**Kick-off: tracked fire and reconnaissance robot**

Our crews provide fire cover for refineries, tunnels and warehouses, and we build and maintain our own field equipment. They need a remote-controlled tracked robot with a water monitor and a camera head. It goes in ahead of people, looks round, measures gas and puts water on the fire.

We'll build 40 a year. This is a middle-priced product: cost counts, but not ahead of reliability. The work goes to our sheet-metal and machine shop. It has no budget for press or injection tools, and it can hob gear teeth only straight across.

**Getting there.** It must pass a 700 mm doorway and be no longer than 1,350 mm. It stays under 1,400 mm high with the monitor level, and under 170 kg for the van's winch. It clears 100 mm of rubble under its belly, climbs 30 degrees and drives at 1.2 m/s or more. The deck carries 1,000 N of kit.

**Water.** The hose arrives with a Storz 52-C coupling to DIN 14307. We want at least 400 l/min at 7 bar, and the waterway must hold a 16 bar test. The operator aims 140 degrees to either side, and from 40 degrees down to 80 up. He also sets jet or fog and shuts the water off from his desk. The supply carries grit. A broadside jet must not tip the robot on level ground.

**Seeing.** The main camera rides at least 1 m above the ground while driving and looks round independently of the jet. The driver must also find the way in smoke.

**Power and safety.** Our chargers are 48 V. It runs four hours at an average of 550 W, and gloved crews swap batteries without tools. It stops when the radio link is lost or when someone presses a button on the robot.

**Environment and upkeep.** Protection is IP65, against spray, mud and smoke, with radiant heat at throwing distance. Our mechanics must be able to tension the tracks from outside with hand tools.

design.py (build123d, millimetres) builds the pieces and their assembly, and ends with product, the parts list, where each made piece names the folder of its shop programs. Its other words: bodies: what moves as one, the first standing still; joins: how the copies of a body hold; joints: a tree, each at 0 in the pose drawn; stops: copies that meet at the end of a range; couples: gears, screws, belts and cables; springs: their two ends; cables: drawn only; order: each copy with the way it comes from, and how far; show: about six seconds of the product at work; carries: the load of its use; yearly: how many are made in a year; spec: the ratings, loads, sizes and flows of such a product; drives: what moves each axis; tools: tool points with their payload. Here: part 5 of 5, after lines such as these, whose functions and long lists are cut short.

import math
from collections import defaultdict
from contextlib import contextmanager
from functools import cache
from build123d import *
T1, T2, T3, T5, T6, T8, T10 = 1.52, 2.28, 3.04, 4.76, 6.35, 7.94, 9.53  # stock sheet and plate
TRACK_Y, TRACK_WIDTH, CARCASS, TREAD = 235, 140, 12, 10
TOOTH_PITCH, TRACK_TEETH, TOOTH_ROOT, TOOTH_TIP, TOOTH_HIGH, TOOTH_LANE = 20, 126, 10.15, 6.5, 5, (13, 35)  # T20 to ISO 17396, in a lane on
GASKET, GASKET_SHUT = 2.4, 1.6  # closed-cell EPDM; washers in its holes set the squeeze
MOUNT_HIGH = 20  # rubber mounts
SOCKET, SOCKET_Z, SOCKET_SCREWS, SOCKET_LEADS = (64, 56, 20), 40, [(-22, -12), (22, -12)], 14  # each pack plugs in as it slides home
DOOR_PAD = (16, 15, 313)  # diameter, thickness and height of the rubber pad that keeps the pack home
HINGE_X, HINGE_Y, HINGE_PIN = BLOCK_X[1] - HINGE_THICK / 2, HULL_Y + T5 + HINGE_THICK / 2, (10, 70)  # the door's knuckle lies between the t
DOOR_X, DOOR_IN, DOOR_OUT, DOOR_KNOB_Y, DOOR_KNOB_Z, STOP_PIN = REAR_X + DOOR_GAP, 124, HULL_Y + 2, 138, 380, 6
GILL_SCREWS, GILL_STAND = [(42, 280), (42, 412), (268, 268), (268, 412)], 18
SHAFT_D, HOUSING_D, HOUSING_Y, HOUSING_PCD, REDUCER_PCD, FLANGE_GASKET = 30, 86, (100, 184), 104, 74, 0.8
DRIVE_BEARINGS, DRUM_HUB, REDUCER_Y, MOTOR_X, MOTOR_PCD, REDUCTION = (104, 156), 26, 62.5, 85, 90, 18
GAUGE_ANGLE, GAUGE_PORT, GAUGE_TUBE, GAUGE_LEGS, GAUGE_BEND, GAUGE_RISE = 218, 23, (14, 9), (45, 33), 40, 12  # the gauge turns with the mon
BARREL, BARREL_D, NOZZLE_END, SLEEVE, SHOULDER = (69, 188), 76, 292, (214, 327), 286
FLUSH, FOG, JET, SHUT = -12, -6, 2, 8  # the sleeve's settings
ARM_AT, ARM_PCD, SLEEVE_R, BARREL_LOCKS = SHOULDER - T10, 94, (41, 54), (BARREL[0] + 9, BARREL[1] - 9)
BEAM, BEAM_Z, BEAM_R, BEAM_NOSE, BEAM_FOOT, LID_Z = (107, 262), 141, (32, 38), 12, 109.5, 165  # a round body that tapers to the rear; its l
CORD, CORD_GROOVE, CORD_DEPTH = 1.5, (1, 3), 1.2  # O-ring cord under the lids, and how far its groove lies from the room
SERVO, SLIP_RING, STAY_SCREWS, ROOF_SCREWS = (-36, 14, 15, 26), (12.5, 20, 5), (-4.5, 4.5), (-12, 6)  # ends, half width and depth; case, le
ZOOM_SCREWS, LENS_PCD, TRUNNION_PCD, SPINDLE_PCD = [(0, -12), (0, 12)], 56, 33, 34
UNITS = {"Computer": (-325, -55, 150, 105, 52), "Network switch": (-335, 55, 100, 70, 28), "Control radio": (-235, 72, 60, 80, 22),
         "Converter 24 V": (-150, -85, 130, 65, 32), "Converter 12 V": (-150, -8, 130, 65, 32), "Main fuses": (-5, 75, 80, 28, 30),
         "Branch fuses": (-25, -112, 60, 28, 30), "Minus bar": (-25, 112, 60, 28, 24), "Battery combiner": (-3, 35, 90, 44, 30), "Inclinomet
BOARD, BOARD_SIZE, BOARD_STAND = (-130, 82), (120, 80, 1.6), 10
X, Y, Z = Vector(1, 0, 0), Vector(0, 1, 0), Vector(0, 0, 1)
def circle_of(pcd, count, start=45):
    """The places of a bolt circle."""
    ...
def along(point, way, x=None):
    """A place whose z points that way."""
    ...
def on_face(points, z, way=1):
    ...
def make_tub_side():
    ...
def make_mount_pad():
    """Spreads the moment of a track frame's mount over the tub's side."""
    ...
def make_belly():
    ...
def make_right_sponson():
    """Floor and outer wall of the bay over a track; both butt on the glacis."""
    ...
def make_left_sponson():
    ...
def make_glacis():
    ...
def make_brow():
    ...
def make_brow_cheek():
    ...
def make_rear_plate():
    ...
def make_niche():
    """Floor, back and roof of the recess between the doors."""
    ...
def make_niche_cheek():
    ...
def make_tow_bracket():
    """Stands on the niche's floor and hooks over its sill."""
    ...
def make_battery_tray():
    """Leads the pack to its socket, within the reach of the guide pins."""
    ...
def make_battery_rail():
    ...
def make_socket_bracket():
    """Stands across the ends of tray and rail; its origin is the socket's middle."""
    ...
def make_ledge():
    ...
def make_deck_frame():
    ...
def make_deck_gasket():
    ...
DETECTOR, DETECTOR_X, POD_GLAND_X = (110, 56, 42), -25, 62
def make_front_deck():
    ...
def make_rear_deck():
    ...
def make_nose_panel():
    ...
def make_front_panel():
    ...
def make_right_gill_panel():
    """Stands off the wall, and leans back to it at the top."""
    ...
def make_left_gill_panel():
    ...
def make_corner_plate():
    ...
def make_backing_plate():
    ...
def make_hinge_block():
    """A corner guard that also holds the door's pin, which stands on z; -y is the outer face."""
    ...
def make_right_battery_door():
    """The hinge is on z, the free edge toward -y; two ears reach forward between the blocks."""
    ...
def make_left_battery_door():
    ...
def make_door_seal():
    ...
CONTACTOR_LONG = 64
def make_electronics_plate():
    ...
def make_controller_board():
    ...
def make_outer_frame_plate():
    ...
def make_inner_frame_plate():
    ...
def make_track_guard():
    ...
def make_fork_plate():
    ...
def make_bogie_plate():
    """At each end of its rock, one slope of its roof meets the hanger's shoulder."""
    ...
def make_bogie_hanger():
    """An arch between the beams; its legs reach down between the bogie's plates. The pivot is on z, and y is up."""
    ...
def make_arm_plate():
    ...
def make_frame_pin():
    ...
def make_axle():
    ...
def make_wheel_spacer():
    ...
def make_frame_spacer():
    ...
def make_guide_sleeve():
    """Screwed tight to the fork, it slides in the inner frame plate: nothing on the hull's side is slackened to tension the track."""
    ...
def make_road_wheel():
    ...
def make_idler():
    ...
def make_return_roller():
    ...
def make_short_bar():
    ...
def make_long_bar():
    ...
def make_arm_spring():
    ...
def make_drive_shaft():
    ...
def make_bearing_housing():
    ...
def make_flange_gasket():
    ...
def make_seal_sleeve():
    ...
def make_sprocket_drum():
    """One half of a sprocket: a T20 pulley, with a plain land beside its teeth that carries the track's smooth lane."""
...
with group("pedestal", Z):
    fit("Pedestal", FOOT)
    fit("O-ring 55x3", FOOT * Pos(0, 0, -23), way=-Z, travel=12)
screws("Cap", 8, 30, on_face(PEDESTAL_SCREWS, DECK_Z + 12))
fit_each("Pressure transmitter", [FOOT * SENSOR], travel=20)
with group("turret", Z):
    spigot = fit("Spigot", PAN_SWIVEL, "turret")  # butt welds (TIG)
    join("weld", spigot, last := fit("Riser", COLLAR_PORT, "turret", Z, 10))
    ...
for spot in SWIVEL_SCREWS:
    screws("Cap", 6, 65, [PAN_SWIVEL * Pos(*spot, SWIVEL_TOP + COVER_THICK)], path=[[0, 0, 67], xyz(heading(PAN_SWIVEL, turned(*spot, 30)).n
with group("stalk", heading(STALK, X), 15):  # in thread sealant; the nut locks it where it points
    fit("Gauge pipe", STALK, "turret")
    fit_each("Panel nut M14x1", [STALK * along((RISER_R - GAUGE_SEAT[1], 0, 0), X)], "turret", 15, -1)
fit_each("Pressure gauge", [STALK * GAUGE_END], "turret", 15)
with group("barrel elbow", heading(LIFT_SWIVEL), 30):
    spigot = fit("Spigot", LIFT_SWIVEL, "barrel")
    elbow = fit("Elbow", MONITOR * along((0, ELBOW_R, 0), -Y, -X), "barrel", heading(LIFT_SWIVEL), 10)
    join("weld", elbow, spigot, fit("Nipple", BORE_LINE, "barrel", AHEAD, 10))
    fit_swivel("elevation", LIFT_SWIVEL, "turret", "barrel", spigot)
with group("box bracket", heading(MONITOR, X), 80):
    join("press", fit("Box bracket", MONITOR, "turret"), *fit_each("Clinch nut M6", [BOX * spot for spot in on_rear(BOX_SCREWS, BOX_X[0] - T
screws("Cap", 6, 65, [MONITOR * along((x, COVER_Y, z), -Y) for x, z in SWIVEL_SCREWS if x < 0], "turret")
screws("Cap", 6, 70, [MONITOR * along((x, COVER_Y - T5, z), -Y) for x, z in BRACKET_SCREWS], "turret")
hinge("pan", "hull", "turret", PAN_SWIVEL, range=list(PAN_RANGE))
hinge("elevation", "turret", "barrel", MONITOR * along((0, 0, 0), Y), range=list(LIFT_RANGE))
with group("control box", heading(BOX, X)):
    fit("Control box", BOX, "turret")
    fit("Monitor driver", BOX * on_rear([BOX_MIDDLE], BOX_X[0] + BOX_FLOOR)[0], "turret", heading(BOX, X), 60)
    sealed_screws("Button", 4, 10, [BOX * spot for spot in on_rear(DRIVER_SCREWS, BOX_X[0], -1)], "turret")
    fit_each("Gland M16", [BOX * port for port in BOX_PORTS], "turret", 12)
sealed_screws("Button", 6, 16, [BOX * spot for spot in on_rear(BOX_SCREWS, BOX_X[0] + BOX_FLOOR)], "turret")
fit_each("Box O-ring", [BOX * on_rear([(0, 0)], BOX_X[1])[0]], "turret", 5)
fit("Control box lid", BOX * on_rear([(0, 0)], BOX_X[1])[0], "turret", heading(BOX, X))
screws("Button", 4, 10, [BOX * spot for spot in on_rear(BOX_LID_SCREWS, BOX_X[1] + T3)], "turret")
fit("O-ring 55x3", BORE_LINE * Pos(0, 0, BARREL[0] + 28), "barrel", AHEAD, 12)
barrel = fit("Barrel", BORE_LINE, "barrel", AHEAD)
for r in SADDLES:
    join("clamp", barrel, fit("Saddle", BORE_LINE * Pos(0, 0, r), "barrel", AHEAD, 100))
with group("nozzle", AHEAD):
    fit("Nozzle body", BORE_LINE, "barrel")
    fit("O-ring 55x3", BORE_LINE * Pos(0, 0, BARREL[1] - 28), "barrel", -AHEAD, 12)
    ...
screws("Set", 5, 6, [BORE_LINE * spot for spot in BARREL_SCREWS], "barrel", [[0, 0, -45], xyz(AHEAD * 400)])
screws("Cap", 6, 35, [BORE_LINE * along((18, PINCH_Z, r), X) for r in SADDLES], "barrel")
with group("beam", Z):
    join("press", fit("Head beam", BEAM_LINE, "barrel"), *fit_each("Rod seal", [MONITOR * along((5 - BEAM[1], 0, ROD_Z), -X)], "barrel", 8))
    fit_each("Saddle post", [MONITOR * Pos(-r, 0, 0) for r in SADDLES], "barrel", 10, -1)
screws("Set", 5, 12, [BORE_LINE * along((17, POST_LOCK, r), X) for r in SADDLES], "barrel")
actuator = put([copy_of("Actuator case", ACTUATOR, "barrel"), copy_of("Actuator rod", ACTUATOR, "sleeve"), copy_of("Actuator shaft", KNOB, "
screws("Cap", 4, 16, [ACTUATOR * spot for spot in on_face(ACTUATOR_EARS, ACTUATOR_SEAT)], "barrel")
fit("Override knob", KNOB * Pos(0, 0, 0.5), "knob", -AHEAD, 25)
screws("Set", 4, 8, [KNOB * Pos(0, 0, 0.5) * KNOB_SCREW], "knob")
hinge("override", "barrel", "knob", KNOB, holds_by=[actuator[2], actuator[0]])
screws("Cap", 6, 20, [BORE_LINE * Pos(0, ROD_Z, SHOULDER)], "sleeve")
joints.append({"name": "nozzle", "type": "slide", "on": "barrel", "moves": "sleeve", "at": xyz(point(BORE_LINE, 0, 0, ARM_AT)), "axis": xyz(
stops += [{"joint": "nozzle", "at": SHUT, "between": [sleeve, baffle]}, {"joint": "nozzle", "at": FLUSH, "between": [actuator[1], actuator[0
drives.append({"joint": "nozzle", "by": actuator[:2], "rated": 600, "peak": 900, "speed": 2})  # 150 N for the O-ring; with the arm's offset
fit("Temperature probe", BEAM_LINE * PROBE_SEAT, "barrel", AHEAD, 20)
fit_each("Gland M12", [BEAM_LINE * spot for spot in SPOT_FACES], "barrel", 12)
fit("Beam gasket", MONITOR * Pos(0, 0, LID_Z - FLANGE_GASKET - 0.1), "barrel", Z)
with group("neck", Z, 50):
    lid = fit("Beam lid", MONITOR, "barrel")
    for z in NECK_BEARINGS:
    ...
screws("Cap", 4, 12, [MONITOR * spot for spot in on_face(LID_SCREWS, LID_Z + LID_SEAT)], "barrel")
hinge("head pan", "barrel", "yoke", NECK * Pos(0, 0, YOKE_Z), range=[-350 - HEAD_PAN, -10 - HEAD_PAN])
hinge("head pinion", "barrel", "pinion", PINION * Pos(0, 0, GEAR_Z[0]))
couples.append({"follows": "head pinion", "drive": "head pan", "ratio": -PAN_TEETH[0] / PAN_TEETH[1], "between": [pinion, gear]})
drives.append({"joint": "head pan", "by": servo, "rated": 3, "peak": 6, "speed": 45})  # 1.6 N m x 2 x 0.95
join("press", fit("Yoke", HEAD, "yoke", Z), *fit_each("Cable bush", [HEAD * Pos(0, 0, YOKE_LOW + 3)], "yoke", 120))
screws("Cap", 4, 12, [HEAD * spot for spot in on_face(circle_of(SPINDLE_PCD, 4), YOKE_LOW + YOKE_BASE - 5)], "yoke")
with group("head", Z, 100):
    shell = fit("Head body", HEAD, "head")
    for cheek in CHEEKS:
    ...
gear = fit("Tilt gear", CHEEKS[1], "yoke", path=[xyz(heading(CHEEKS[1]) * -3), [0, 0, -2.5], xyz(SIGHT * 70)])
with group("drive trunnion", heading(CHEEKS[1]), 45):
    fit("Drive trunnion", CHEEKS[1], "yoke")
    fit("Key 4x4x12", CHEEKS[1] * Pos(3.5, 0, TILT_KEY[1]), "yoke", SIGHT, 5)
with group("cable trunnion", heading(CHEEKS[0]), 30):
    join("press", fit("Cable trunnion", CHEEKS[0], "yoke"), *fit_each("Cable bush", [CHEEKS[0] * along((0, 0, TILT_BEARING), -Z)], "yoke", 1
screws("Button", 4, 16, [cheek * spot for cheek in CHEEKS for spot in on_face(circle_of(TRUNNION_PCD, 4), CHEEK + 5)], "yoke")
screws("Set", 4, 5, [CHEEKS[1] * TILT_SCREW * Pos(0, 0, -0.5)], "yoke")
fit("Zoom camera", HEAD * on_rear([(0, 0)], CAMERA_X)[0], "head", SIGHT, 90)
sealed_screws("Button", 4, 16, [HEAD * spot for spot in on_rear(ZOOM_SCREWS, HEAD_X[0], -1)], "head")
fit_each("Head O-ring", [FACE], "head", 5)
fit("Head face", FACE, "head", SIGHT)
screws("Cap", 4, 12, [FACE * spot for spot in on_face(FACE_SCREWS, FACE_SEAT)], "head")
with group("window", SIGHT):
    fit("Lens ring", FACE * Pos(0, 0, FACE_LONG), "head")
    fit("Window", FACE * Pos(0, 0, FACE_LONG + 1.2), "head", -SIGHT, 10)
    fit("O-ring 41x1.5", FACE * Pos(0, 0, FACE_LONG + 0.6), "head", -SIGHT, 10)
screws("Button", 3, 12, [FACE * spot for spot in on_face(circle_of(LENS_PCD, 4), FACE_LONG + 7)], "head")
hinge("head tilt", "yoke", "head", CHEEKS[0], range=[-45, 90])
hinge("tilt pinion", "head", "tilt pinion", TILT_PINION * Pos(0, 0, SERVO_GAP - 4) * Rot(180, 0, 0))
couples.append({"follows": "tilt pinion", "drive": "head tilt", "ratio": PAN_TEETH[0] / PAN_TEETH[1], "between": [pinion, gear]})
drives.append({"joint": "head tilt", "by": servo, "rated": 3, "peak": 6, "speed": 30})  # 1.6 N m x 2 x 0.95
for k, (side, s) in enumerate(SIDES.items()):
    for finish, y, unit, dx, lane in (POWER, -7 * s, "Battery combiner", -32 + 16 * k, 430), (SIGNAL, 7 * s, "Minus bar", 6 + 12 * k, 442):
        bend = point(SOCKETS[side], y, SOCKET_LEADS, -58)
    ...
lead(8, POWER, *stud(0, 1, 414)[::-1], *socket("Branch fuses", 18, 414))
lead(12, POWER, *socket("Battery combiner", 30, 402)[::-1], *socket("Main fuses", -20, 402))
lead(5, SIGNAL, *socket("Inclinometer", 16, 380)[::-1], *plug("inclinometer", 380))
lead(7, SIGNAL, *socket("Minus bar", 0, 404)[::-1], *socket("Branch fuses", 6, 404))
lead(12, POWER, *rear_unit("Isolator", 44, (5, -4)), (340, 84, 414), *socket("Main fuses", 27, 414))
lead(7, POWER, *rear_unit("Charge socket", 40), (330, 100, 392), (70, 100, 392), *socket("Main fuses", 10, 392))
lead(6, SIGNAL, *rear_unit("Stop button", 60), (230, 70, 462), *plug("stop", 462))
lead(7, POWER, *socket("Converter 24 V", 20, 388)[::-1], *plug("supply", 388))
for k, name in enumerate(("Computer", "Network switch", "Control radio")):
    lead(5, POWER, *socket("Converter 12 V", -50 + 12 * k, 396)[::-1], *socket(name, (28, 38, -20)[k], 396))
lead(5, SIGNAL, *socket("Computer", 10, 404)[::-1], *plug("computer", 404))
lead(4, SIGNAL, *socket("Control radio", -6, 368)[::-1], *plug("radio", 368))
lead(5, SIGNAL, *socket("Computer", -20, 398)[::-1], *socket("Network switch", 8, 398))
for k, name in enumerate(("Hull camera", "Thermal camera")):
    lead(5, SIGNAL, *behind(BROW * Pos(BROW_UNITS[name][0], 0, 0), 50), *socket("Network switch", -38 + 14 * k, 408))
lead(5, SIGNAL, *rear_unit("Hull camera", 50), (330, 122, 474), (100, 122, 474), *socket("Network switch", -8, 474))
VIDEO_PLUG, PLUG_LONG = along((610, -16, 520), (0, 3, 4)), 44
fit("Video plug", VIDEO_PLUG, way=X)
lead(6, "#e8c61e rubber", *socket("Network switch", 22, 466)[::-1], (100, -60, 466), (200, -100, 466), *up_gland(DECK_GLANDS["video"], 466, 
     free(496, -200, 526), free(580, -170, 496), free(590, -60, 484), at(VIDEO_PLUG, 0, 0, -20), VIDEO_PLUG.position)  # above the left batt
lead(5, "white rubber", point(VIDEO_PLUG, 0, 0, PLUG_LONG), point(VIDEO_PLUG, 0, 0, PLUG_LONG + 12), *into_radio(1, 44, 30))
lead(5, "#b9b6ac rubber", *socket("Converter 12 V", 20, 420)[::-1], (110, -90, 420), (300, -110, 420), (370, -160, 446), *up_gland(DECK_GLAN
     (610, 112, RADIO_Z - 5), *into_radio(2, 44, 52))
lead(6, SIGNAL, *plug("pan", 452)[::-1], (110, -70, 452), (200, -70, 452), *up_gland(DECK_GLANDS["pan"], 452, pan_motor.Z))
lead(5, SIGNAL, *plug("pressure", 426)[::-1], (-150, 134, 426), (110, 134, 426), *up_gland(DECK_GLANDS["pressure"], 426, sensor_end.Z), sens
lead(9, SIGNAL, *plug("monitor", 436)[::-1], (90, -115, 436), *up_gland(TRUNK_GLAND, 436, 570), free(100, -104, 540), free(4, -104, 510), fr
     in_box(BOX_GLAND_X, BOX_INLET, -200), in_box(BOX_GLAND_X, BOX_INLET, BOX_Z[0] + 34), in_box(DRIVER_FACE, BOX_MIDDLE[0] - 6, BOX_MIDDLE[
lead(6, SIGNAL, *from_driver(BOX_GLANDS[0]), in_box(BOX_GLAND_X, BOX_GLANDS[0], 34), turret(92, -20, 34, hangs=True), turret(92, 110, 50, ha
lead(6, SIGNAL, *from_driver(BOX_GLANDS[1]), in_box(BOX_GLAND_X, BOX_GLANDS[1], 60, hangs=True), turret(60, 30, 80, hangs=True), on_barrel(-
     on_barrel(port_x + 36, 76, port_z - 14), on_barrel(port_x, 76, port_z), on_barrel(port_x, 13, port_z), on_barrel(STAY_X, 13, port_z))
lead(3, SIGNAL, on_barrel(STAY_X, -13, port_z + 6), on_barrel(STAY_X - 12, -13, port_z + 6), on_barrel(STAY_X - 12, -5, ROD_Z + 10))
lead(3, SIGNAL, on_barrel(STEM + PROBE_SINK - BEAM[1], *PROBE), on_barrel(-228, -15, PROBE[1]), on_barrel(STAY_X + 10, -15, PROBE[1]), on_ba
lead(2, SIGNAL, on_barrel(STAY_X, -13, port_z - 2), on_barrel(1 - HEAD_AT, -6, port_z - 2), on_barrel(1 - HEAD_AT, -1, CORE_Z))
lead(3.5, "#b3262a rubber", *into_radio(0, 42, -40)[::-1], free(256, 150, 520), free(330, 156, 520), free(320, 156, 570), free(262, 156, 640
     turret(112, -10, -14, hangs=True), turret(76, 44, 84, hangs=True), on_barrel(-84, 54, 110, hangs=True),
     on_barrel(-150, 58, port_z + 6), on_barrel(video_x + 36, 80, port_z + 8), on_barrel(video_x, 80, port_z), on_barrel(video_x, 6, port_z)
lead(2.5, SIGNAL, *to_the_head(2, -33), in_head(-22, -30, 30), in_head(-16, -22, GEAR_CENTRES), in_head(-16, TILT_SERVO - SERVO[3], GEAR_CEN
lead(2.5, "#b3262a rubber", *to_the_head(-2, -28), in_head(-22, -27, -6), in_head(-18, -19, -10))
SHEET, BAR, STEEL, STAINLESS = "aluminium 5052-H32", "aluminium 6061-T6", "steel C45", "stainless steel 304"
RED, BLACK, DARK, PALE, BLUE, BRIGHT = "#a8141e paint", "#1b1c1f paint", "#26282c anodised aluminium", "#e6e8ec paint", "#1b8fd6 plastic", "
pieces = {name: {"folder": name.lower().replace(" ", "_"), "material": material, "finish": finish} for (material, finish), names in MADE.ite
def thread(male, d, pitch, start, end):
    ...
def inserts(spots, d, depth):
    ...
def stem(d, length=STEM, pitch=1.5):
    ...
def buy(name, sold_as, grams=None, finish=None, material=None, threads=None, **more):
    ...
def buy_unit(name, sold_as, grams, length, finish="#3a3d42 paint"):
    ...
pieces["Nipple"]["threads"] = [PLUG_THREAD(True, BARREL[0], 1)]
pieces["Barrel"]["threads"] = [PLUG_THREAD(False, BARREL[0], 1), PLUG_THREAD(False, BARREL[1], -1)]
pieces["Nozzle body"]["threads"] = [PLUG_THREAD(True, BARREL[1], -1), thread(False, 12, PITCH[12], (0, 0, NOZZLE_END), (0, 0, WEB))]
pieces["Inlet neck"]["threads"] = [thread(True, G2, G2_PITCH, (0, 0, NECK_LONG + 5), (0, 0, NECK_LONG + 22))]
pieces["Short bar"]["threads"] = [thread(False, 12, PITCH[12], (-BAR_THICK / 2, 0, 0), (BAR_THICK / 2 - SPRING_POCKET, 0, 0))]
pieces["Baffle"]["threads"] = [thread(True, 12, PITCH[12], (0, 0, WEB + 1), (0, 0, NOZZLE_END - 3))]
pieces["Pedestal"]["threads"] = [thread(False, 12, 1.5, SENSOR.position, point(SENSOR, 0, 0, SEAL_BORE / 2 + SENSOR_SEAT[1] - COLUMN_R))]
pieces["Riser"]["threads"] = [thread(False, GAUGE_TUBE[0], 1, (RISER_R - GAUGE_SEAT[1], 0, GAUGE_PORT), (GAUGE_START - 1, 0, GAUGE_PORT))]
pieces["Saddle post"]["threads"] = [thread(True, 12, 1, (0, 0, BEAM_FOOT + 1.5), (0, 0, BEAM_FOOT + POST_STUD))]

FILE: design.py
pieces["Head beam"]["threads"] = [thread(False, 12, 1, seat.position, point(seat, 0, 0, -POST_STUD - 2)) for seat in POST_SEATS]
pieces["Gauge pipe"]["threads"] = [thread(True, GAUGE_TUBE[0], 1, (GAUGE_START, 0, 0), (GAUGE_START + GAUGE_THREAD, 0, 0)), thread(False, 10, 1, GAUGE_END.position, point(GAUGE_END, 0, 0, -13))]

STANDARDS = {"Cap": "ISO4762", "Button": "ISO7380", "Countersunk": "ISO10642", "Set": "ISO4026"}
for name in places:
    if name.split()[0] in STANDARDS and " screw M" in name:
        buy(name, f"{STANDARDS[name.split()[0]]} {name.split()[-1]}", finish="stainless steel")
    elif name.startswith("O-ring"):
        buy(name, "ORING " + name.split()[-1])
    elif name.startswith("Washer"):
        buy(name, "ISO7089 " + name.split()[-1])
    elif name.startswith("Clinch nut"):
        buy(name, "CLINCH " + name.split()[-1])
    elif name.startswith("Panel nut"):
        d, pitch = map(float, name.split("M")[-1].split("x"))
        buy(name, f"lock nut M{d:g} x {pitch:g}", round(d / 2), "nickel", "brass C360", [thread(False, d, pitch, (0, 0, 0), (0, 0, 5))])
for name, sold_as in {"Door pad": "FOOT {}x{}".format(*DOOR_PAD), "Tension screw": "ISO4017 M12x110", "Collar nut": "ISO7040 M12", "Jam nut": "ISO4035 M12",
                      "Panel standoff": f"STANDOFF M5x{GILL_STAND}", "Board standoff": f"STANDOFF M3x{BOARD_STAND}", "Hinge pin": "ISO2338 {}x{}".format(*HINGE_PIN), "Stop pin": f"ISO2338 {STOP_PIN}x18"}.items():
    buy(name, sold_as)
for name, sold_as, grams in (("Wheel bearing", "BEARING 6004", None), ("Worm bearing", "BEARING 6000", None), ("Neck bearing", "BEARING 6804", None), ("Tilt bearing", "BEARING 6803", None),
                             ("Drive bearing", "ball bearing 6206-2RS, 30 x 62 x 16", 200), ("Swivel bearing", "ball bearing 6813-2RS, 65 x 85 x 10", 126)):
    for ring, share in ("inner", 0.35), ("outer", 0.65):
        buy(f"{name} {ring} ring", sold_as, grams and round(grams * share), grams and "steel", grams and "bearing steel 100Cr6")
for size in "8x7x45", "8x7x28", "6x6x14", "4x4x12":
    buy("Key " + size, "parallel key DIN 6885 A " + size, None, "steel", STEEL)
for d, size in SEAL_WASHERS.items():
    buy(f"Seal washer M{d}", "bonded seal washer {} x {} x {}".format(*size), None, "stainless steel", STAINLESS)
for name, room in ("Box", box_room), ("Head", head_room):
    bore = room(sum(CORD_GROOVE) / 2).outer_wire().length / math.pi - CORD
    buy(name + " O-ring", f"O-ring {int(bore)} x {CORD}", 1, "black rubber", "rubber EPDM")
buy("Cable bush", "split cable bush for a 12 mm hole and two leads of 2.5", 1, "black rubber", "rubber EPDM")
buy("Rod seal", "lip seal 12 x 19 x 5", 2, "black rubber", "rubber NBR")
buy("Guide ring", "split piston guide ring 57 x 60 x 9.5", 6, "#6b5a45 plastic", "PTFE", flexible=True)
buy("Circlip 65", "circlip DIN 471 65 x 2.5, stainless", 18, "stainless steel", "stainless spring steel 301", flexible=True)
buy("Circlip 20", "circlip DIN 471 20 x 1.2", 1, "blackened steel", "spring steel", flexible=True)
buy("Bush", "flanged polymer bush 20 x 23 x 7", 2, "dark grey plastic", "PA6")
buy("Shaft seal", "double-lip shaft seal 40 x 52 x 7", 12, "black rubber", "rubber NBR")
buy("Neck seal", "lip seal 24 x 32 x 5", 3, "black rubber", "rubber NBR")
buy("Tilt seal", "lip seal 20 x 26 x 4", 2, "black rubber", "rubber NBR")
for name, grams in ("case", 6), ("core", 4):
    buy("Slip ring " + name, "capsule slip ring 12.5 x 20, 12 rings of 2 A, for HD video", grams, "black plastic", "aluminium")
buy("Stay grommet", "cable grommet 5 mm for an 8 mm hole", 1, "black rubber", "rubber EPDM")
buy("Track", f"rubber track {TRACK_WIDTH} x {TRACK_TEETH * TOOTH_PITCH}, T20 drive teeth and guide lugs, steel cords", 7500, "#3b3b39 rubber", "rubber NR")
buy("Pivot washer", "large washer ISO 7093 M10, {} x {} x {}".format(*PIVOT_WASHER), None, "stainless steel", STAINLESS)
MOTOR = "brushless motor 48 V 1250 W 3000 rpm 4 N m, with 24 V 6 N m spring brake, hand release and 1024-line encoder, at most 231 mm long"
for name, grams, finish in ("stator", 3600, "black paint"), ("rotor", 1200, "steel"), ("brake", 840, "zinc steel"), ("encoder", 200, "black plastic"):
    buy("Motor " + name, MOTOR, grams, finish, "steel")
REDUCER = f"right-angle reducer {REDUCTION}:1, 25 mm hollow shaft, 120 N m"
buy("Reducer case", REDUCER, 2100, BRIGHT, "aluminium", inserts(on_face(circle_of(REDUCER_PCD, 4), HOUSING_Y[0]), 6, 19) + inserts([REDUCER_INPUT * Pos(*spot) for spot in MOTOR_SCREWS], 5, 16))
buy("Reducer output", REDUCER, 400, "steel", "steel")
buy("Reducer input", REDUCER, 300, "steel", "steel")
buy("Motor controller", "brushless motor controller 48 V 40 A, 60 A peak, with soft start, CAN", 550, "#3a3d42 paint", "aluminium")
buy("Battery", "lithium-ion NMC battery pack 48 V 30 Ah 60 A with protection board and thermistor", 6900, "#30343a plastic", "ABS V0")
buy("Battery socket", "blind-mate battery socket 58 V 100 A, with floating guide pins", 90, "black plastic", "PA6-GF30 V0", inserts(on_face(SOCKET_SCREWS, 0, -1), 4, 9))
LATCH = "quarter-turn compression fastener with detent: star knob 32 in a clinch-in ferrule"
buy("Knob ferrule", LATCH, 10, "stainless steel", STAINLESS)
buy("Latch socket", "sealed clinch-in socket for the quarter-turn fastener", 14, "stainless steel", STAINLESS)
buy("Door knob", LATCH, 18, "#b3161f plastic", STAINLESS)
buy("Rubber mount", "bonded vibration mount 22 x 20, M6 stud and M6 thread", 18, "black rubber", "steel", stem(6, 10, 1) + inserts([Pos(0, 0, MOUNT_HIGH)], 6, 9))
for name, sold_as, grams in (("Computer", "fanless computer 12 V 25 W", 900), ("Network switch", "Ethernet switch 12 V 4 W", 220), ("Control radio", "control radio modem 12 V 3 W", 130),
                             ("Converter 24 V", "isolated converter 48 V to 24 V 15 A", 380), ("Converter 12 V", "isolated converter 48 V to 12 V 10 A", 320), ("Main fuses", "fuse block 58 V with fuses of 80 A and 20 A", 80),
                             ("Branch fuses", "fuse block 58 V with fuses of 10 A and 5 A", 45), ("Minus bar", "covered bus bar 150 A", 60), ("Inclinometer", "two-axis inclinometer 24 V 1 W, CAN", 60),
                             ("Battery combiner", "dual battery controller 58 V 2 x 60 A, with a fuse, a precharge and a solid-state switch for each pack", 240)):
    buy_unit(name, sold_as, grams, UNITS[name][2])

buy_unit("Contactor", "contactor 100 A, coil 24 V 4 W", 200, CONTACTOR_LONG, "black plastic")
buy_unit("Gas detector", "multi-gas detector 12 V 1 W (O2, CO, CH4, H2S)", 260, DETECTOR[0])
buy_unit("Video radio", "video radio 12 V 12 W, IP67, with built-in antennas", 450, VIDEO_RADIO[0])
buy_unit("Monitor driver", "four-channel DC motor driver 24 V 5 A with stop input and thermocouple input, CAN", 160, DRIVER[0])
for name, sold_as, grams, finish in (("Headlamp", "LED headlamp 24 V 12 W", 190, "#d8dade plastic"), ("Hull camera", "driving camera 12 V 2 W", 70, "black paint"), ("Thermal camera", "thermal camera 400 x 300, 12 V 2 W", 130, "black paint"),
                                     ("Brake release", "twist-lock pull knob with two Bowden cables", 140, "black plastic"), ("Pressure transmitter", "pressure transmitter 25 bar, 24 V, 4 to 20 mA, IP67", 60, "stainless steel"),
                                     ("Stop button", "latching emergency stop button 24 V 6 A", 45, "#c4161c plastic"), ("Charge socket", "charge socket 58 V 15 A with cap", 50, "black plastic"),
                                     ("Vent", "membrane pressure vent M12", 5, "black plastic"), ("Antenna", "stub antenna 868 MHz", 45, "black plastic"), ("Temperature probe", "sheathed thermocouple probe M8", 45, "stainless steel")):
    d = PANEL_PARTS[name][0]
    buy(name, sold_as + ", with its face seal", grams, finish, STAINLESS if finish == "stainless steel" else "aluminium" if grams > 60 else "PA6", stem(d, pitch=1.25 if d == 8 else 1.5))
buy("Beacon base", "blue LED beacon 24 V 6 W", 150, "#14243a plastic", "PC", stem(16))
buy("Beacon lens", "blue LED beacon 24 V 6 W", 40, BLUE, "PC")
buy("Isolator", "battery isolator switch 58 V 100 A, with its face seal", 110, "#8c1118 plastic", "PA6-GF30 V0", stem(22))
buy("Side lamp", "LED side lamp 24 V 3 W, with its face seal", 60, "white plastic", "PC", stem(12, pitch=1))
for d in 12, 16:
    buy(f"Gland M{d}", f"cable gland M{d} x 1.5", d - 6, "black plastic", "PA6", stem(d, 8))
buy("Storz coupling", "Storz 52-C fixed coupling DIN 14307, G2 female", 290, BRIGHT, "aluminium", [thread(False, G2, G2_PITCH, (0, 0, 0), (0, 0, 22))])
buy("Pressure gauge", "pressure gauge 16 bar, M10 x 1", 110, "white paint", STAINLESS, stem(10, 10, 1))
buy("Elbow", "butt-weld elbow 90 degrees, 2 inch schedule 10, short radius, ASTM B361", 110, DARK, BAR)
buy("Return bend", "butt-weld return 180 degrees, 2 inch schedule 10, short radius, ASTM B361", 220, DARK, BAR)
GEARMOTOR = "gear motor 24 V 45 W 31:1, 2 N m at 160 rpm, 3.5 N m peak, IP67, with multi-turn absolute encoder"
for unit, kind, case in ("Pan", "right-angle bevel ", 640), ("Elevation", "flat spur ", 480):
    for name, grams, finish in ("case", case, "black paint"), ("encoder", 40, BRIGHT), ("output", 20, "steel"):
        buy(f"{unit} motor {name}", kind + GEARMOTOR, grams, finish, "steel")
LINEAR = "lead screw linear actuator 24 V 15 W 600 N, 20 mm stroke at 2 mm/s, IP67, with flange seal and hand drive"
buy("Actuator case", LINEAR, 380, DARK, "aluminium")
buy("Actuator rod", LINEAR, 90, "stainless steel", STAINLESS, inserts([along((0, 0, BEAM[0] - ARM_AT), -Z)], 6, 14))
buy("Actuator shaft", LINEAR, 12, "steel", "steel")
SERVO_UNIT = "servo gear motor 24 V 10 W, steel gears 350:1, 1.6 N m at 15 rpm, 3.4 N m peak, with multi-turn absolute encoder"
buy("Servo case", SERVO_UNIT, 130, "black paint", "aluminium", inserts(SERVO_SIDE + SERVO_BACK, 3, 6))
buy("Servo output", SERVO_UNIT, 14, "steel", "steel")
buy("Zoom camera", "zoom camera block 10x, 12 V 4 W", 150, "black plastic", "aluminium", inserts(on_face(ZOOM_SCREWS, 0, -1), 4, 8))
buy("Video plug", "in-line Ethernet connector M12, IP67", 25, "white plastic", "PA6")
buy("Window", "toughened glass disc 44 x 3", 11, "clear", "glass")

if __name__ == "__main__":
    assembly = Compound(children=[
        *[place * make_belly() for place in places["Belly"]],  # Belly
        *[place * make_tub_side() for place in places["Tub side"]],  # Tub side
        *[place * make_ledge() for place in places["Ledge"]],  # Ledge
        *[place * make_clinch_nut(6) for place in places["Clinch nut M6"]],  # Clinch nut M6
        *[place * make_mount_pad() for place in places["Mount pad"]],  # Mount pad
        *[place * make_left_sponson() for place in places["Left sponson"]],  # Left sponson
        *[place * make_clinch_nut(5) for place in places["Clinch nut M5"]],  # Clinch nut M5
        *[place * make_tube(5, 7.1, GILL_STAND) for place in places["Panel standoff"]],  # Panel standoff
        *[place * make_socket_bracket() for place in places["Socket bracket"]],  # Socket bracket
        *[place * make_backing_plate() for place in places["Backing plate"]],  # Backing plate
        *[place * make_battery_tray() for place in places["Battery tray"]],  # Battery tray
        *[place * make_battery_rail() for place in places["Battery rail"]],  # Battery rail
        *[place * make_right_sponson() for place in places["Right sponson"]],  # Right sponson
        *[place * make_rear_plate() for place in places["Rear plate"]],  # Rear plate
        *[place * make_niche() for place in places["Niche"]],  # Niche
        *[place * make_niche_cheek() for place in places["Niche cheek"]],  # Niche cheek
        *[place * make_tow_bracket() for place in places["Tow bracket"]],  # Tow bracket
        *[place * make_glacis() for place in places["Glacis"]],  # Glacis
        *[place * make_brow() for place in places["Brow"]],  # Brow
        *[place * make_brow_cheek() for place in places["Brow cheek"]],  # Brow cheek
        *[place * make_deck_frame() for place in places["Deck frame"]],  # Deck frame
        *[place * make_latch_socket() for place in places["Latch socket"]],  # Latch socket
        *[place * make_feed_pipe() for place in places["Feed pipe"]],  # Feed pipe
        *[place * make_pipe_flange() for place in places["Pipe flange"]],  # Pipe flange
        *[place * make_pipe_gasket() for place in places["Pipe gasket"]],  # Pipe gasket
        *[place * make_countersunk_screw(6, 20) for place in places["Countersunk screw M6x20"]],  # Countersunk screw M6x20
        *[place * make_inlet_neck() for place in places["Inlet neck"]],  # Inlet neck
        *[place * make_o_ring(55, 3) for place in places["O-ring 55x3"]],  # O-ring 55x3
        *[place * make_cap_screw(6, 25) for place in places["Cap screw M6x25"]],  # Cap screw M6x25
        *[place * make_storz_coupling() for place in places["Storz coupling"]],  # Storz coupling
        *[place * make_bearing_housing() for place in places["Bearing housing"]],  # Bearing housing
        *[place * make_bearing_ring(30, 62, 16, False) for place in places["Drive bearing inner ring"]],  # Drive bearing inner ring
        *[place * make_bearing_ring(30, 62, 16, True) for place in places["Drive bearing outer ring"]],  # Drive bearing outer ring
        *[place * make_drive_shaft() for place in places["Drive shaft"]],  # Drive shaft
        *[place * make_lip_seal(40, 52, 7) for place in places["Shaft seal"]],  # Shaft seal
        *[place * make_o_ring(30, 1.5) for place in places["O-ring 30x1.5"]],  # O-ring 30x1.5
        *[place * make_seal_sleeve() for place in places["Seal sleeve"]],  # Seal sleeve
        *[place * make_key(8, 7, 45) for place in places["Key 8x7x45"]],  # Key 8x7x45
        *[place * make_key(8, 7, 28) for place in places["Key 8x7x28"]],  # Key 8x7x28
        *[place * make_flange_gasket() for place in places["Flange gasket"]],  # Flange gasket
        *[place * make_cap_screw(8, 16) for place in places["Cap screw M8x16"]],  # Cap screw M8x16
        *[place * make_reducer_case() for place in places["Reducer case"]],  # Reducer case
        *[place * make_reducer_output() for place in places["Reducer output"]],  # Reducer output
        *[place * make_reducer_input() for place in places["Reducer input"]],  # Reducer input
        *[place * make_tube(*SEAL_WASHERS[6]) for place in places["Seal washer M6"]],  # Seal washer M6
        *[place * make_cap_screw(6, 100) for place in places["Cap screw M6x100"]],  # Cap screw M6x100
        *[place * make_sprocket_drum() for place in places["Sprocket drum"]],  # Sprocket drum
        *[place * make_end_washer() for place in places["End washer"]],  # End washer
        *[place * make_cap_screw(10, 25) for place in places["Cap screw M10x25"]],  # Cap screw M10x25
        *[place * make_frame_spacer() for place in places["Frame spacer"]],  # Frame spacer
        *[place * make_inner_frame_plate() for place in places["Inner frame plate"]],  # Inner frame plate
        *[place * make_frame_pin() for place in places["Frame pin"]],  # Frame pin
        *[place * make_button_screw(10, 20) for place in places["Button screw M10x20"]],  # Button screw M10x20
        *[place * make_arm_plate() for place in places["Arm plate"]],  # Arm plate
        *[place * make_bush() for place in places["Bush"]],  # Bush
        *[place * make_road_wheel() for place in places["Road wheel"]],  # Road wheel
        *[place * make_bearing_ring(20, 42, 12, False) for place in places["Wheel bearing inner ring"]],  # Wheel bearing inner ring
        *[place * make_bearing_ring(20, 42, 12, True) for place in places["Wheel bearing outer ring"]],  # Wheel bearing outer ring
        *[place * make_axle() for place in places["Axle"]],  # Axle
        *[place * make_wheel_spacer() for place in places["Wheel spacer"]],  # Wheel spacer
        *[place * make_short_bar() for place in places["Short bar"]],  # Short bar
        *[place * make_arm_spring() for place in places["Arm spring"]],  # Arm spring
        *[place * make_long_bar() for place in places["Long bar"]],  # Long bar
        *[place * make_bogie_plate() for place in places["Bogie plate"]],  # Bogie plate
        *[place * make_bogie_hanger() for place in places["Bogie hanger"]],  # Bogie hanger
        *[place * make_tube(0, STOP_PIN, 18) for place in places["Stop pin"]],  # Stop pin
        *[place * make_tube(*PIVOT_WASHER) for place in places["Pivot washer"]],  # Pivot washer
        *[place * make_return_roller() for place in places["Return roller"]],  # Return roller
        *[place * make_fork_plate() for place in places["Fork plate"]],  # Fork plate
        *[place * make_idler() for place in places["Idler"]],  # Idler
        *[place * make_tension_screw() for place in places["Tension screw"]],  # Tension screw
        *[place * make_tube(13, 24, 2.5) for place in places["Washer M12"]],  # Washer M12
        *[place * make_jam_nut() for place in places["Jam nut"]],  # Jam nut
        *[place * make_collar_nut() for place in places["Collar nut"]],  # Collar nut
        *[place * make_outer_frame_plate() for place in places["Outer frame plate"]],  # Outer frame plate
        *[place * make_track_guard() for place in places["Track guard"]],  # Track guard
        *[place * make_button_screw(10, 25) for place in places["Button screw M10x25"]],  # Button screw M10x25
        *[place * make_button_screw(6, 10) for place in places["Button screw M6x10"]],  # Button screw M6x10
        *[place * make_guide_sleeve() for place in places["Guide sleeve"]],  # Guide sleeve
        *[place * make_button_screw(10, 30) for place in places["Button screw M10x30"]],  # Button screw M10x30
        *[place * make_tube(*SEAL_WASHERS[10]) for place in places["Seal washer M10"]],  # Seal washer M10
        *[place * make_cap_screw(10, 50) for place in places["Cap screw M10x50"]],  # Cap screw M10x50
        *[place * make_track() for place in places["Track"]],  # Track
        *[place * make_motor_stator() for place in places["Motor stator"]],  # Motor stator
        *[place * make_motor_rotor() for place in places["Motor rotor"]],  # Motor rotor
        *[place * make_motor_brake() for place in places["Motor brake"]],  # Motor brake
        *[place * make_motor_encoder() for place in places["Motor encoder"]],  # Motor encoder
        *[place * make_cap_screw(5, 20) for place in places["Cap screw M5x20"]],  # Cap screw M5x20
        *[place * make_motor_controller() for place in places["Motor controller"]],  # Motor controller
        *[place * make_cap_screw(5, 16) for place in places["Cap screw M5x16"]],  # Cap screw M5x16
        *[place * make_rubber_mount() for place in places["Rubber mount"]],  # Rubber mount
        *[place * make_electronics_plate() for place in places["Electronics plate"]],  # Electronics plate
        *[place * make_tube(3, 4.2, BOARD_STAND) for place in places["Board standoff"]],  # Board standoff
        *[place * make_unit(*UNITS["Computer"][2:]) for place in places["Computer"]],  # Computer
        *[place * make_unit(*UNITS["Network switch"][2:]) for place in places["Network switch"]],  # Network switch
        *[place * make_unit(*UNITS["Control radio"][2:]) for place in places["Control radio"]],  # Control radio
        *[place * make_unit(*UNITS["Converter 24 V"][2:]) for place in places["Converter 24 V"]],  # Converter 24 V
        *[place * make_unit(*UNITS["Converter 12 V"][2:]) for place in places["Converter 12 V"]],  # Converter 12 V
        *[place * make_unit(*UNITS["Main fuses"][2:]) for place in places["Main fuses"]],  # Main fuses
        *[place * make_unit(*UNITS["Branch fuses"][2:]) for place in places["Branch fuses"]],  # Branch fuses
        *[place * make_unit(*UNITS["Minus bar"][2:]) for place in places["Minus bar"]],  # Minus bar
        *[place * make_unit(*UNITS["Battery combiner"][2:]) for place in places["Battery combiner"]],  # Battery combiner
        *[place * make_unit(*UNITS["Inclinometer"][2:]) for place in places["Inclinometer"]],  # Inclinometer
        *[place * make_contactor() for place in places["Contactor"]],  # Contactor
        *[place * make_button_screw(4, 10) for place in places["Button screw M4x10"]],  # Button screw M4x10
        *[place * make_controller_board() for place in places["Controller board"]],  # Controller board
        *[place * make_cap_screw(3, 6) for place in places["Cap screw M3x6"]],  # Cap screw M3x6
        *[place * make_panel_part("Headlamp") for place in places["Headlamp"]],  # Headlamp
        *[place * make_panel_nut(16) for place in places["Panel nut M16x1.5"]],  # Panel nut M16x1.5
        *[place * make_panel_part("Hull camera") for place in places["Hull camera"]],  # Hull camera
        *[place * make_panel_part("Thermal camera") for place in places["Thermal camera"]],  # Thermal camera
        *[place * make_panel_part("Stop button") for place in places["Stop button"]],  # Stop button
        *[place * make_panel_nut(22) for place in places["Panel nut M22x1.5"]],  # Panel nut M22x1.5
        *[place * make_isolator() for place in places["Isolator"]],  # Isolator
        *[place * make_panel_part("Charge socket") for place in places["Charge socket"]],  # Charge socket
        *[place * make_panel_part("Vent") for place in places["Vent"]],  # Vent
        *[place * make_panel_nut(12) for place in places["Panel nut M12x1.5"]],  # Panel nut M12x1.5
        *[place * make_panel_part("Brake release") for place in places["Brake release"]],  # Brake release
        *[place * make_side_lamp() for place in places["Side lamp"]],  # Side lamp
        *[place * make_panel_nut(12) for place in places["Panel nut M12x1"]],  # Panel nut M12x1
        *[place * make_nose_panel() for place in places["Nose panel"]],  # Nose panel
        *[place * make_front_panel() for place in places["Front panel"]],  # Front panel
        *[place * make_button_screw(5, 10) for place in places["Button screw M5x10"]],  # Button screw M5x10
        *[place * make_left_gill_panel() for place in places["Left gill panel"]],  # Left gill panel
        *[place * make_corner_plate() for place in places["Corner plate"]],  # Corner plate
        *[place * make_button_screw(8, 16) for place in places["Button screw M8x16"]],  # Button screw M8x16
        *[place * make_hinge_block() for place in places["Hinge block"]],  # Hinge block
        *[place * make_cap_screw(6, 30) for place in places["Cap screw M6x30"]],  # Cap screw M6x30
        *[place * make_battery_socket() for place in places["Battery socket"]],  # Battery socket
        *[place * make_cap_screw(4, 12) for place in places["Cap screw M4x12"]],  # Cap screw M4x12
        *[place * make_battery() for place in places["Battery"]],  # Battery
        *[place * make_left_battery_door() for place in places["Left battery door"]],  # Left battery door
        *[place * make_door_bar() for place in places["Door bar"]],  # Door bar
        *[place * make_button_screw(6, 16) for place in places["Button screw M6x16"]],  # Button screw M6x16
        *[place * make_door_seal() for place in places["Door seal"]],  # Door seal
        *[place * make_door_pad() for place in places["Door pad"]],  # Door pad
        *[place * make_tube(0, *HINGE_PIN) for place in places["Hinge pin"]],  # Hinge pin
        *[place * make_knob_ferrule() for place in places["Knob ferrule"]],  # Knob ferrule
        *[place * make_door_knob() for place in places["Door knob"]],  # Door knob
        *[place * make_right_gill_panel() for place in places["Right gill panel"]],  # Right gill panel
        *[place * make_right_battery_door() for place in places["Right battery door"]],  # Right battery door
        *[place * make_deck_gasket() for place in places["Deck gasket"]],  # Deck gasket
        *[place * make_tube(6.4, 12, GASKET_SHUT) for place in places["Washer M6"]],  # Washer M6
        *[place * make_tube(8.4, 16, GASKET_SHUT) for place in places["Washer M8"]],  # Washer M8
        *[place * make_rear_deck() for place in places["Rear deck"]],  # Rear deck
        *[place * make_lifting_handle() for place in places["Lifting handle"]],  # Lifting handle
        *[place * make_cap_screw(6, 16) for place in places["Cap screw M6x16"]],  # Cap screw M6x16
        *[place * make_panel_part("Antenna") for place in places["Antenna"]],  # Antenna
        *[place * make_front_deck() for place in places["Front deck"]],  # Front deck
        *[place * make_grab_handle() for place in places["Grab handle"]],  # Grab handle
        *[place * make_unit(*DETECTOR) for place in places["Gas detector"]],  # Gas detector
        *[place * make_tube(*SEAL_WASHERS[4]) for place in places["Seal washer M4"]],  # Seal washer M4
        *[place * make_button_screw(4, 12) for place in places["Button screw M4x12"]],  # Button screw M4x12
        *[place * make_panel_part("Beacon base") for place in places["Beacon base"]],  # Beacon base
        *[place * make_beacon_lens() for place in places["Beacon lens"]],  # Beacon lens
        *[place * make_gland(12, 6.5) for place in places["Gland M12"]],  # Gland M12
        *[place * make_gland(16, 10) for place in places["Gland M16"]],  # Gland M16
        *[place * make_pod() for place in places["Pod"]],  # Pod
        *[place * make_pod_strap() for place in places["Pod strap"]],  # Pod strap
        *[place * make_button_screw(5, 8) for place in places["Button screw M5x8"]],  # Button screw M5x8
        *[place * make_radio_stand() for place in places["Radio stand"]],  # Radio stand
        *[place * make_button_screw(6, 12) for place in places["Button screw M6x12"]],  # Button screw M6x12
        *[place * make_radio_box() for place in places["Radio box"]],  # Radio box
        *[place * make_clinch_nut(4) for place in places["Clinch nut M4"]],  # Clinch nut M4
        *[place * make_unit(*VIDEO_RADIO) for place in places["Video radio"]],  # Video radio
        *[place * make_button_screw(4, 8) for place in places["Button screw M4x8"]],  # Button screw M4x8
        *[place * make_radio_lid() for place in places["Radio lid"]],  # Radio lid
        *[place * make_pedestal() for place in places["Pedestal"]],  # Pedestal
        *[place * make_cap_screw(8, 30) for place in places["Cap screw M8x30"]],  # Cap screw M8x30
        *[place * make_panel_part("Pressure transmitter") for place in places["Pressure transmitter"]],  # Pressure transmitter
        *[place * make_spigot() for place in places["Spigot"]],  # Spigot
        *[place * make_riser() for place in places["Riser"]],  # Riser
        *[place * make_elbow(90) for place in places["Elbow"]],  # Elbow
        *[place * make_loop_tube() for place in places["Loop tube"]],  # Loop tube
        *[place * make_elbow(180) for place in places["Return bend"]],  # Return bend
        *[place * make_swivel_flange() for place in places["Swivel flange"]],  # Swivel flange
        *[place * make_o_ring(70, 1.5) for place in places["O-ring 70x1.5"]],  # O-ring 70x1.5
        *[place * make_swivel_cover() for place in places["Swivel cover"]],  # Swivel cover
        *[place * make_key(6, 6, 14) for place in places["Key 6x6x14"]],  # Key 6x6x14
        *[place * make_worm_wheel() for place in places["Worm wheel"]],  # Worm wheel
        *[place * make_swivel_housing() for place in places["Swivel housing"]],  # Swivel housing
        *[place * make_bearing_ring(10, 26, 8, False) for place in places["Worm bearing inner ring"]],  # Worm bearing inner ring
        *[place * make_bearing_ring(10, 26, 8, True) for place in places["Worm bearing outer ring"]],  # Worm bearing outer ring
        *[place * make_bearing_ring(65, 85, 10, False) for place in places["Swivel bearing inner ring"]],  # Swivel bearing inner ring
        *[place * make_bearing_ring(65, 85, 10, True) for place in places["Swivel bearing outer ring"]],  # Swivel bearing outer ring
        *[place * make_circlip(62, 4.6, 2.5) for place in places["Circlip 65"]],  # Circlip 65
        *[place * make_worm() for place in places["Worm"]],  # Worm
        *[place * make_pan_motor_case() for place in places["Pan motor case"]],  # Pan motor case
        *[place * make_pan_motor_encoder() for place in places["Pan motor encoder"]],  # Pan motor encoder
        *[place * make_gearmotor_output() for place in places["Pan motor output"]],  # Pan motor output
        *[place * make_cap_screw(6, 65) for place in places["Cap screw M6x65"]],  # Cap screw M6x65
        *[place * make_gauge_pipe() for place in places["Gauge pipe"]],  # Gauge pipe
        *[place * make_panel_nut(14) for place in places["Panel nut M14x1"]],  # Panel nut M14x1
        *[place * make_pressure_gauge() for place in places["Pressure gauge"]],  # Pressure gauge
        *[place * make_nipple() for place in places["Nipple"]],  # Nipple
        *[place * make_elevation_motor_case() for place in places["Elevation motor case"]],  # Elevation motor case
        *[place * make_elevation_motor_encoder() for place in places["Elevation motor encoder"]],  # Elevation motor encoder
        *[place * make_gearmotor_output() for place in places["Elevation motor output"]],  # Elevation motor output
        *[place * make_box_bracket() for place in places["Box bracket"]],  # Box bracket
        *[place * make_cap_screw(6, 70) for place in places["Cap screw M6x70"]],  # Cap screw M6x70
        *[place * make_control_box() for place in places["Control box"]],  # Control box
        *[place * make_unit(*DRIVER) for place in places["Monitor driver"]],  # Monitor driver
        *[place * make_cord_ring(box_room) for place in places["Box O-ring"]],  # Box O-ring
        *[place * make_control_box_lid() for place in places["Control box lid"]],  # Control box lid
        *[place * make_barrel() for place in places["Barrel"]],  # Barrel
        *[place * make_saddle() for place in places["Saddle"]],  # Saddle
        *[place * make_nozzle_body() for place in places["Nozzle body"]],  # Nozzle body
        *[place * make_guide_ring() for place in places["Guide ring"]],  # Guide ring
        *[place * make_nozzle_sleeve() for place in places["Nozzle sleeve"]],  # Nozzle sleeve
        *[place * make_sleeve_arm() for place in places["Sleeve arm"]],  # Sleeve arm
        *[place * make_guide_collar() for place in places["Guide collar"]],  # Guide collar
        *[place * make_button_screw(4, 16) for place in places["Button screw M4x16"]],  # Button screw M4x16
        *[place * make_baffle() for place in places["Baffle"]],  # Baffle
        *[place * make_set_screw(5, 6) for place in places["Set screw M5x6"]],  # Set screw M5x6
        *[place * make_cap_screw(6, 35) for place in places["Cap screw M6x35"]],  # Cap screw M6x35
        *[place * make_head_beam() for place in places["Head beam"]],  # Head beam
        *[place * make_lip_seal(12, 19, 5) for place in places["Rod seal"]],  # Rod seal
        *[place * make_saddle_post() for place in places["Saddle post"]],  # Saddle post
        *[place * make_set_screw(5, 12) for place in places["Set screw M5x12"]],  # Set screw M5x12
        *[place * make_actuator_case() for place in places["Actuator case"]],  # Actuator case
        *[place * make_actuator_rod() for place in places["Actuator rod"]],  # Actuator rod
        *[place * make_actuator_shaft() for place in places["Actuator shaft"]],  # Actuator shaft
        *[place * make_cap_screw(4, 16) for place in places["Cap screw M4x16"]],  # Cap screw M4x16
        *[place * make_override_knob() for place in places["Override knob"]],  # Override knob
        *[place * make_set_screw(4, 8) for place in places["Set screw M4x8"]],  # Set screw M4x8
        *[place * make_cap_screw(6, 20) for place in places["Cap screw M6x20"]],  # Cap screw M6x20
        *[place * make_panel_part("Temperature probe") for place in places["Temperature probe"]],  # Temperature probe
        *[place * make_beam_gasket() for place in places["Beam gasket"]],  # Beam gasket

        *[place * make_beam_lid() for place in places["Beam lid"]],  # Beam lid
        *[place * make_bearing_ring(20, 32, 7, False) for place in places["Neck bearing inner ring"]],  # Neck bearing inner ring
        *[place * make_bearing_ring(20, 32, 7, True) for place in places["Neck bearing outer ring"]],  # Neck bearing outer ring
        *[place * make_lip_seal(24, 32, 5) for place in places["Neck seal"]],  # Neck seal
        *[place * make_head_spindle() for place in places["Head spindle"]],  # Head spindle
        *[place * make_key(4, 4, 12) for place in places["Key 4x4x12"]],  # Key 4x4x12
        *[place * make_pan_gear() for place in places["Pan gear"]],  # Pan gear
        *[place * make_circlip(19, 2, 1.2) for place in places["Circlip 20"]],  # Circlip 20
        *[place * make_slip_ring_case() for place in places["Slip ring case"]],  # Slip ring case
        *[place * make_slip_ring_core() for place in places["Slip ring core"]],  # Slip ring core
        *[place * make_servo_case() for place in places["Servo case"]],  # Servo case
        *[place * make_servo_output() for place in places["Servo output"]],  # Servo output
        *[place * make_pan_pinion() for place in places["Pan pinion"]],  # Pan pinion
        *[place * make_set_screw(4, 6) for place in places["Set screw M4x6"]],  # Set screw M4x6
        *[place * make_cap_screw(3, 35) for place in places["Cap screw M3x35"]],  # Cap screw M3x35
        *[place * make_slip_ring_stay() for place in places["Slip ring stay"]],  # Slip ring stay
        *[place * make_grommet(SLIP_RING[2] - 0.2, 8, T2) for place in places["Stay grommet"]],  # Stay grommet
        *[place * make_button_screw(3, 6) for place in places["Button screw M3x6"]],  # Button screw M3x6
        *[place * make_yoke() for place in places["Yoke"]],  # Yoke
        *[place * make_cable_bush() for place in places["Cable bush"]],  # Cable bush
        *[place * make_head_body() for place in places["Head body"]],  # Head body
        *[place * make_bearing_ring(17, 26, 5, False) for place in places["Tilt bearing inner ring"]],  # Tilt bearing inner ring
        *[place * make_bearing_ring(17, 26, 5, True) for place in places["Tilt bearing outer ring"]],  # Tilt bearing outer ring
        *[place * make_lip_seal(20, 26, 4) for place in places["Tilt seal"]],  # Tilt seal
        *[place * make_tube(*SEAL_WASHERS[3]) for place in places["Seal washer M3"]],  # Seal washer M3
        *[place * make_cap_screw(3, 25) for place in places["Cap screw M3x25"]],  # Cap screw M3x25
        *[place * make_tilt_gear() for place in places["Tilt gear"]],  # Tilt gear
        *[place * make_drive_trunnion() for place in places["Drive trunnion"]],  # Drive trunnion
        *[place * make_cable_trunnion() for place in places["Cable trunnion"]],  # Cable trunnion
        *[place * make_set_screw(4, 5) for place in places["Set screw M4x5"]],  # Set screw M4x5
        *[place * make_zoom_camera() for place in places["Zoom camera"]],  # Zoom camera
        *[place * make_cord_ring(head_room) for place in places["Head O-ring"]],  # Head O-ring
        *[place * make_head_face() for place in places["Head face"]],  # Head face
        *[place * make_lens_ring() for place in places["Lens ring"]],  # Lens ring
        *[place * make_tube(0, 44, 3) for place in places["Window"]],  # Window
        *[place * make_o_ring(41, 1.5) for place in places["O-ring 41x1.5"]],  # O-ring 41x1.5
        *[place * make_button_screw(3, 12) for place in places["Button screw M3x12"]],  # Button screw M3x12
        *[place * make_tube(0, 18, PLUG_LONG) for place in places["Video plug"]],  # Video plug
    ])

product = {
    "name": "Tracked fire and reconnaissance robot",
    "yearly": 40,
    "pieces": pieces,
    "bodies": dict(bodies),
    "joins": joins,
    "joints": joints,
    "stops": stops,
    "couples": couples,
    "springs": springs,
    "drives": drives,
    "tools": [{"on": "Nozzle sleeve-1", "at": xyz(point(BORE_LINE, 0, 0, SLEEVE[1])), "payload_kg": 1}],  # the water in the barrel
    "carries": [{"on": [deck], "newtons": 1000}],
    "cables": cables,
    "order": steps[0],
    "show": [{"move": {"left track": 360, "right track": 360}, "seconds": 1.5},
             {"move": {"pan": -130, "elevation": 60, "head pan": -130, "head tilt": -30}, "seconds": 2},
             {"move": {"pan": 35, "elevation": 20, "nozzle": FOG}, "seconds": 1.5},
             {"move": {"pan": 0, "elevation": 0, "nozzle": SHUT, "head pan": 0, "head tilt": 40}, "seconds": 1.5}],
    "spec": {"size": [1190, 610, 1260], "grams": 134000,
             "volts": 48, "watts": 550, "run_hours": 4, "ip": 65,
             # It works at 7 bar; the waterway is tested at 16
             "loads": [{"on": "Nozzle body-1", "newtons": 330, "way": xyz(-AHEAD)}, {"joint": "left track", "newton_metres": 100}, {"in": "Feed pipe-1", "bar": 16}, {"in": barrel, "bar": 16}],
             "flows": [{"of": "water", "bar": 7, "in": xyz(point(INLET, 0, 0, NECK_LONG + 30)), "out": xyz(point(BORE_LINE, MOUTH_R - 2, 0, SEAT_Z + 4)), "open": {"nozzle": FOG}, "shut": {"nozzle": SHUT}}]},
}
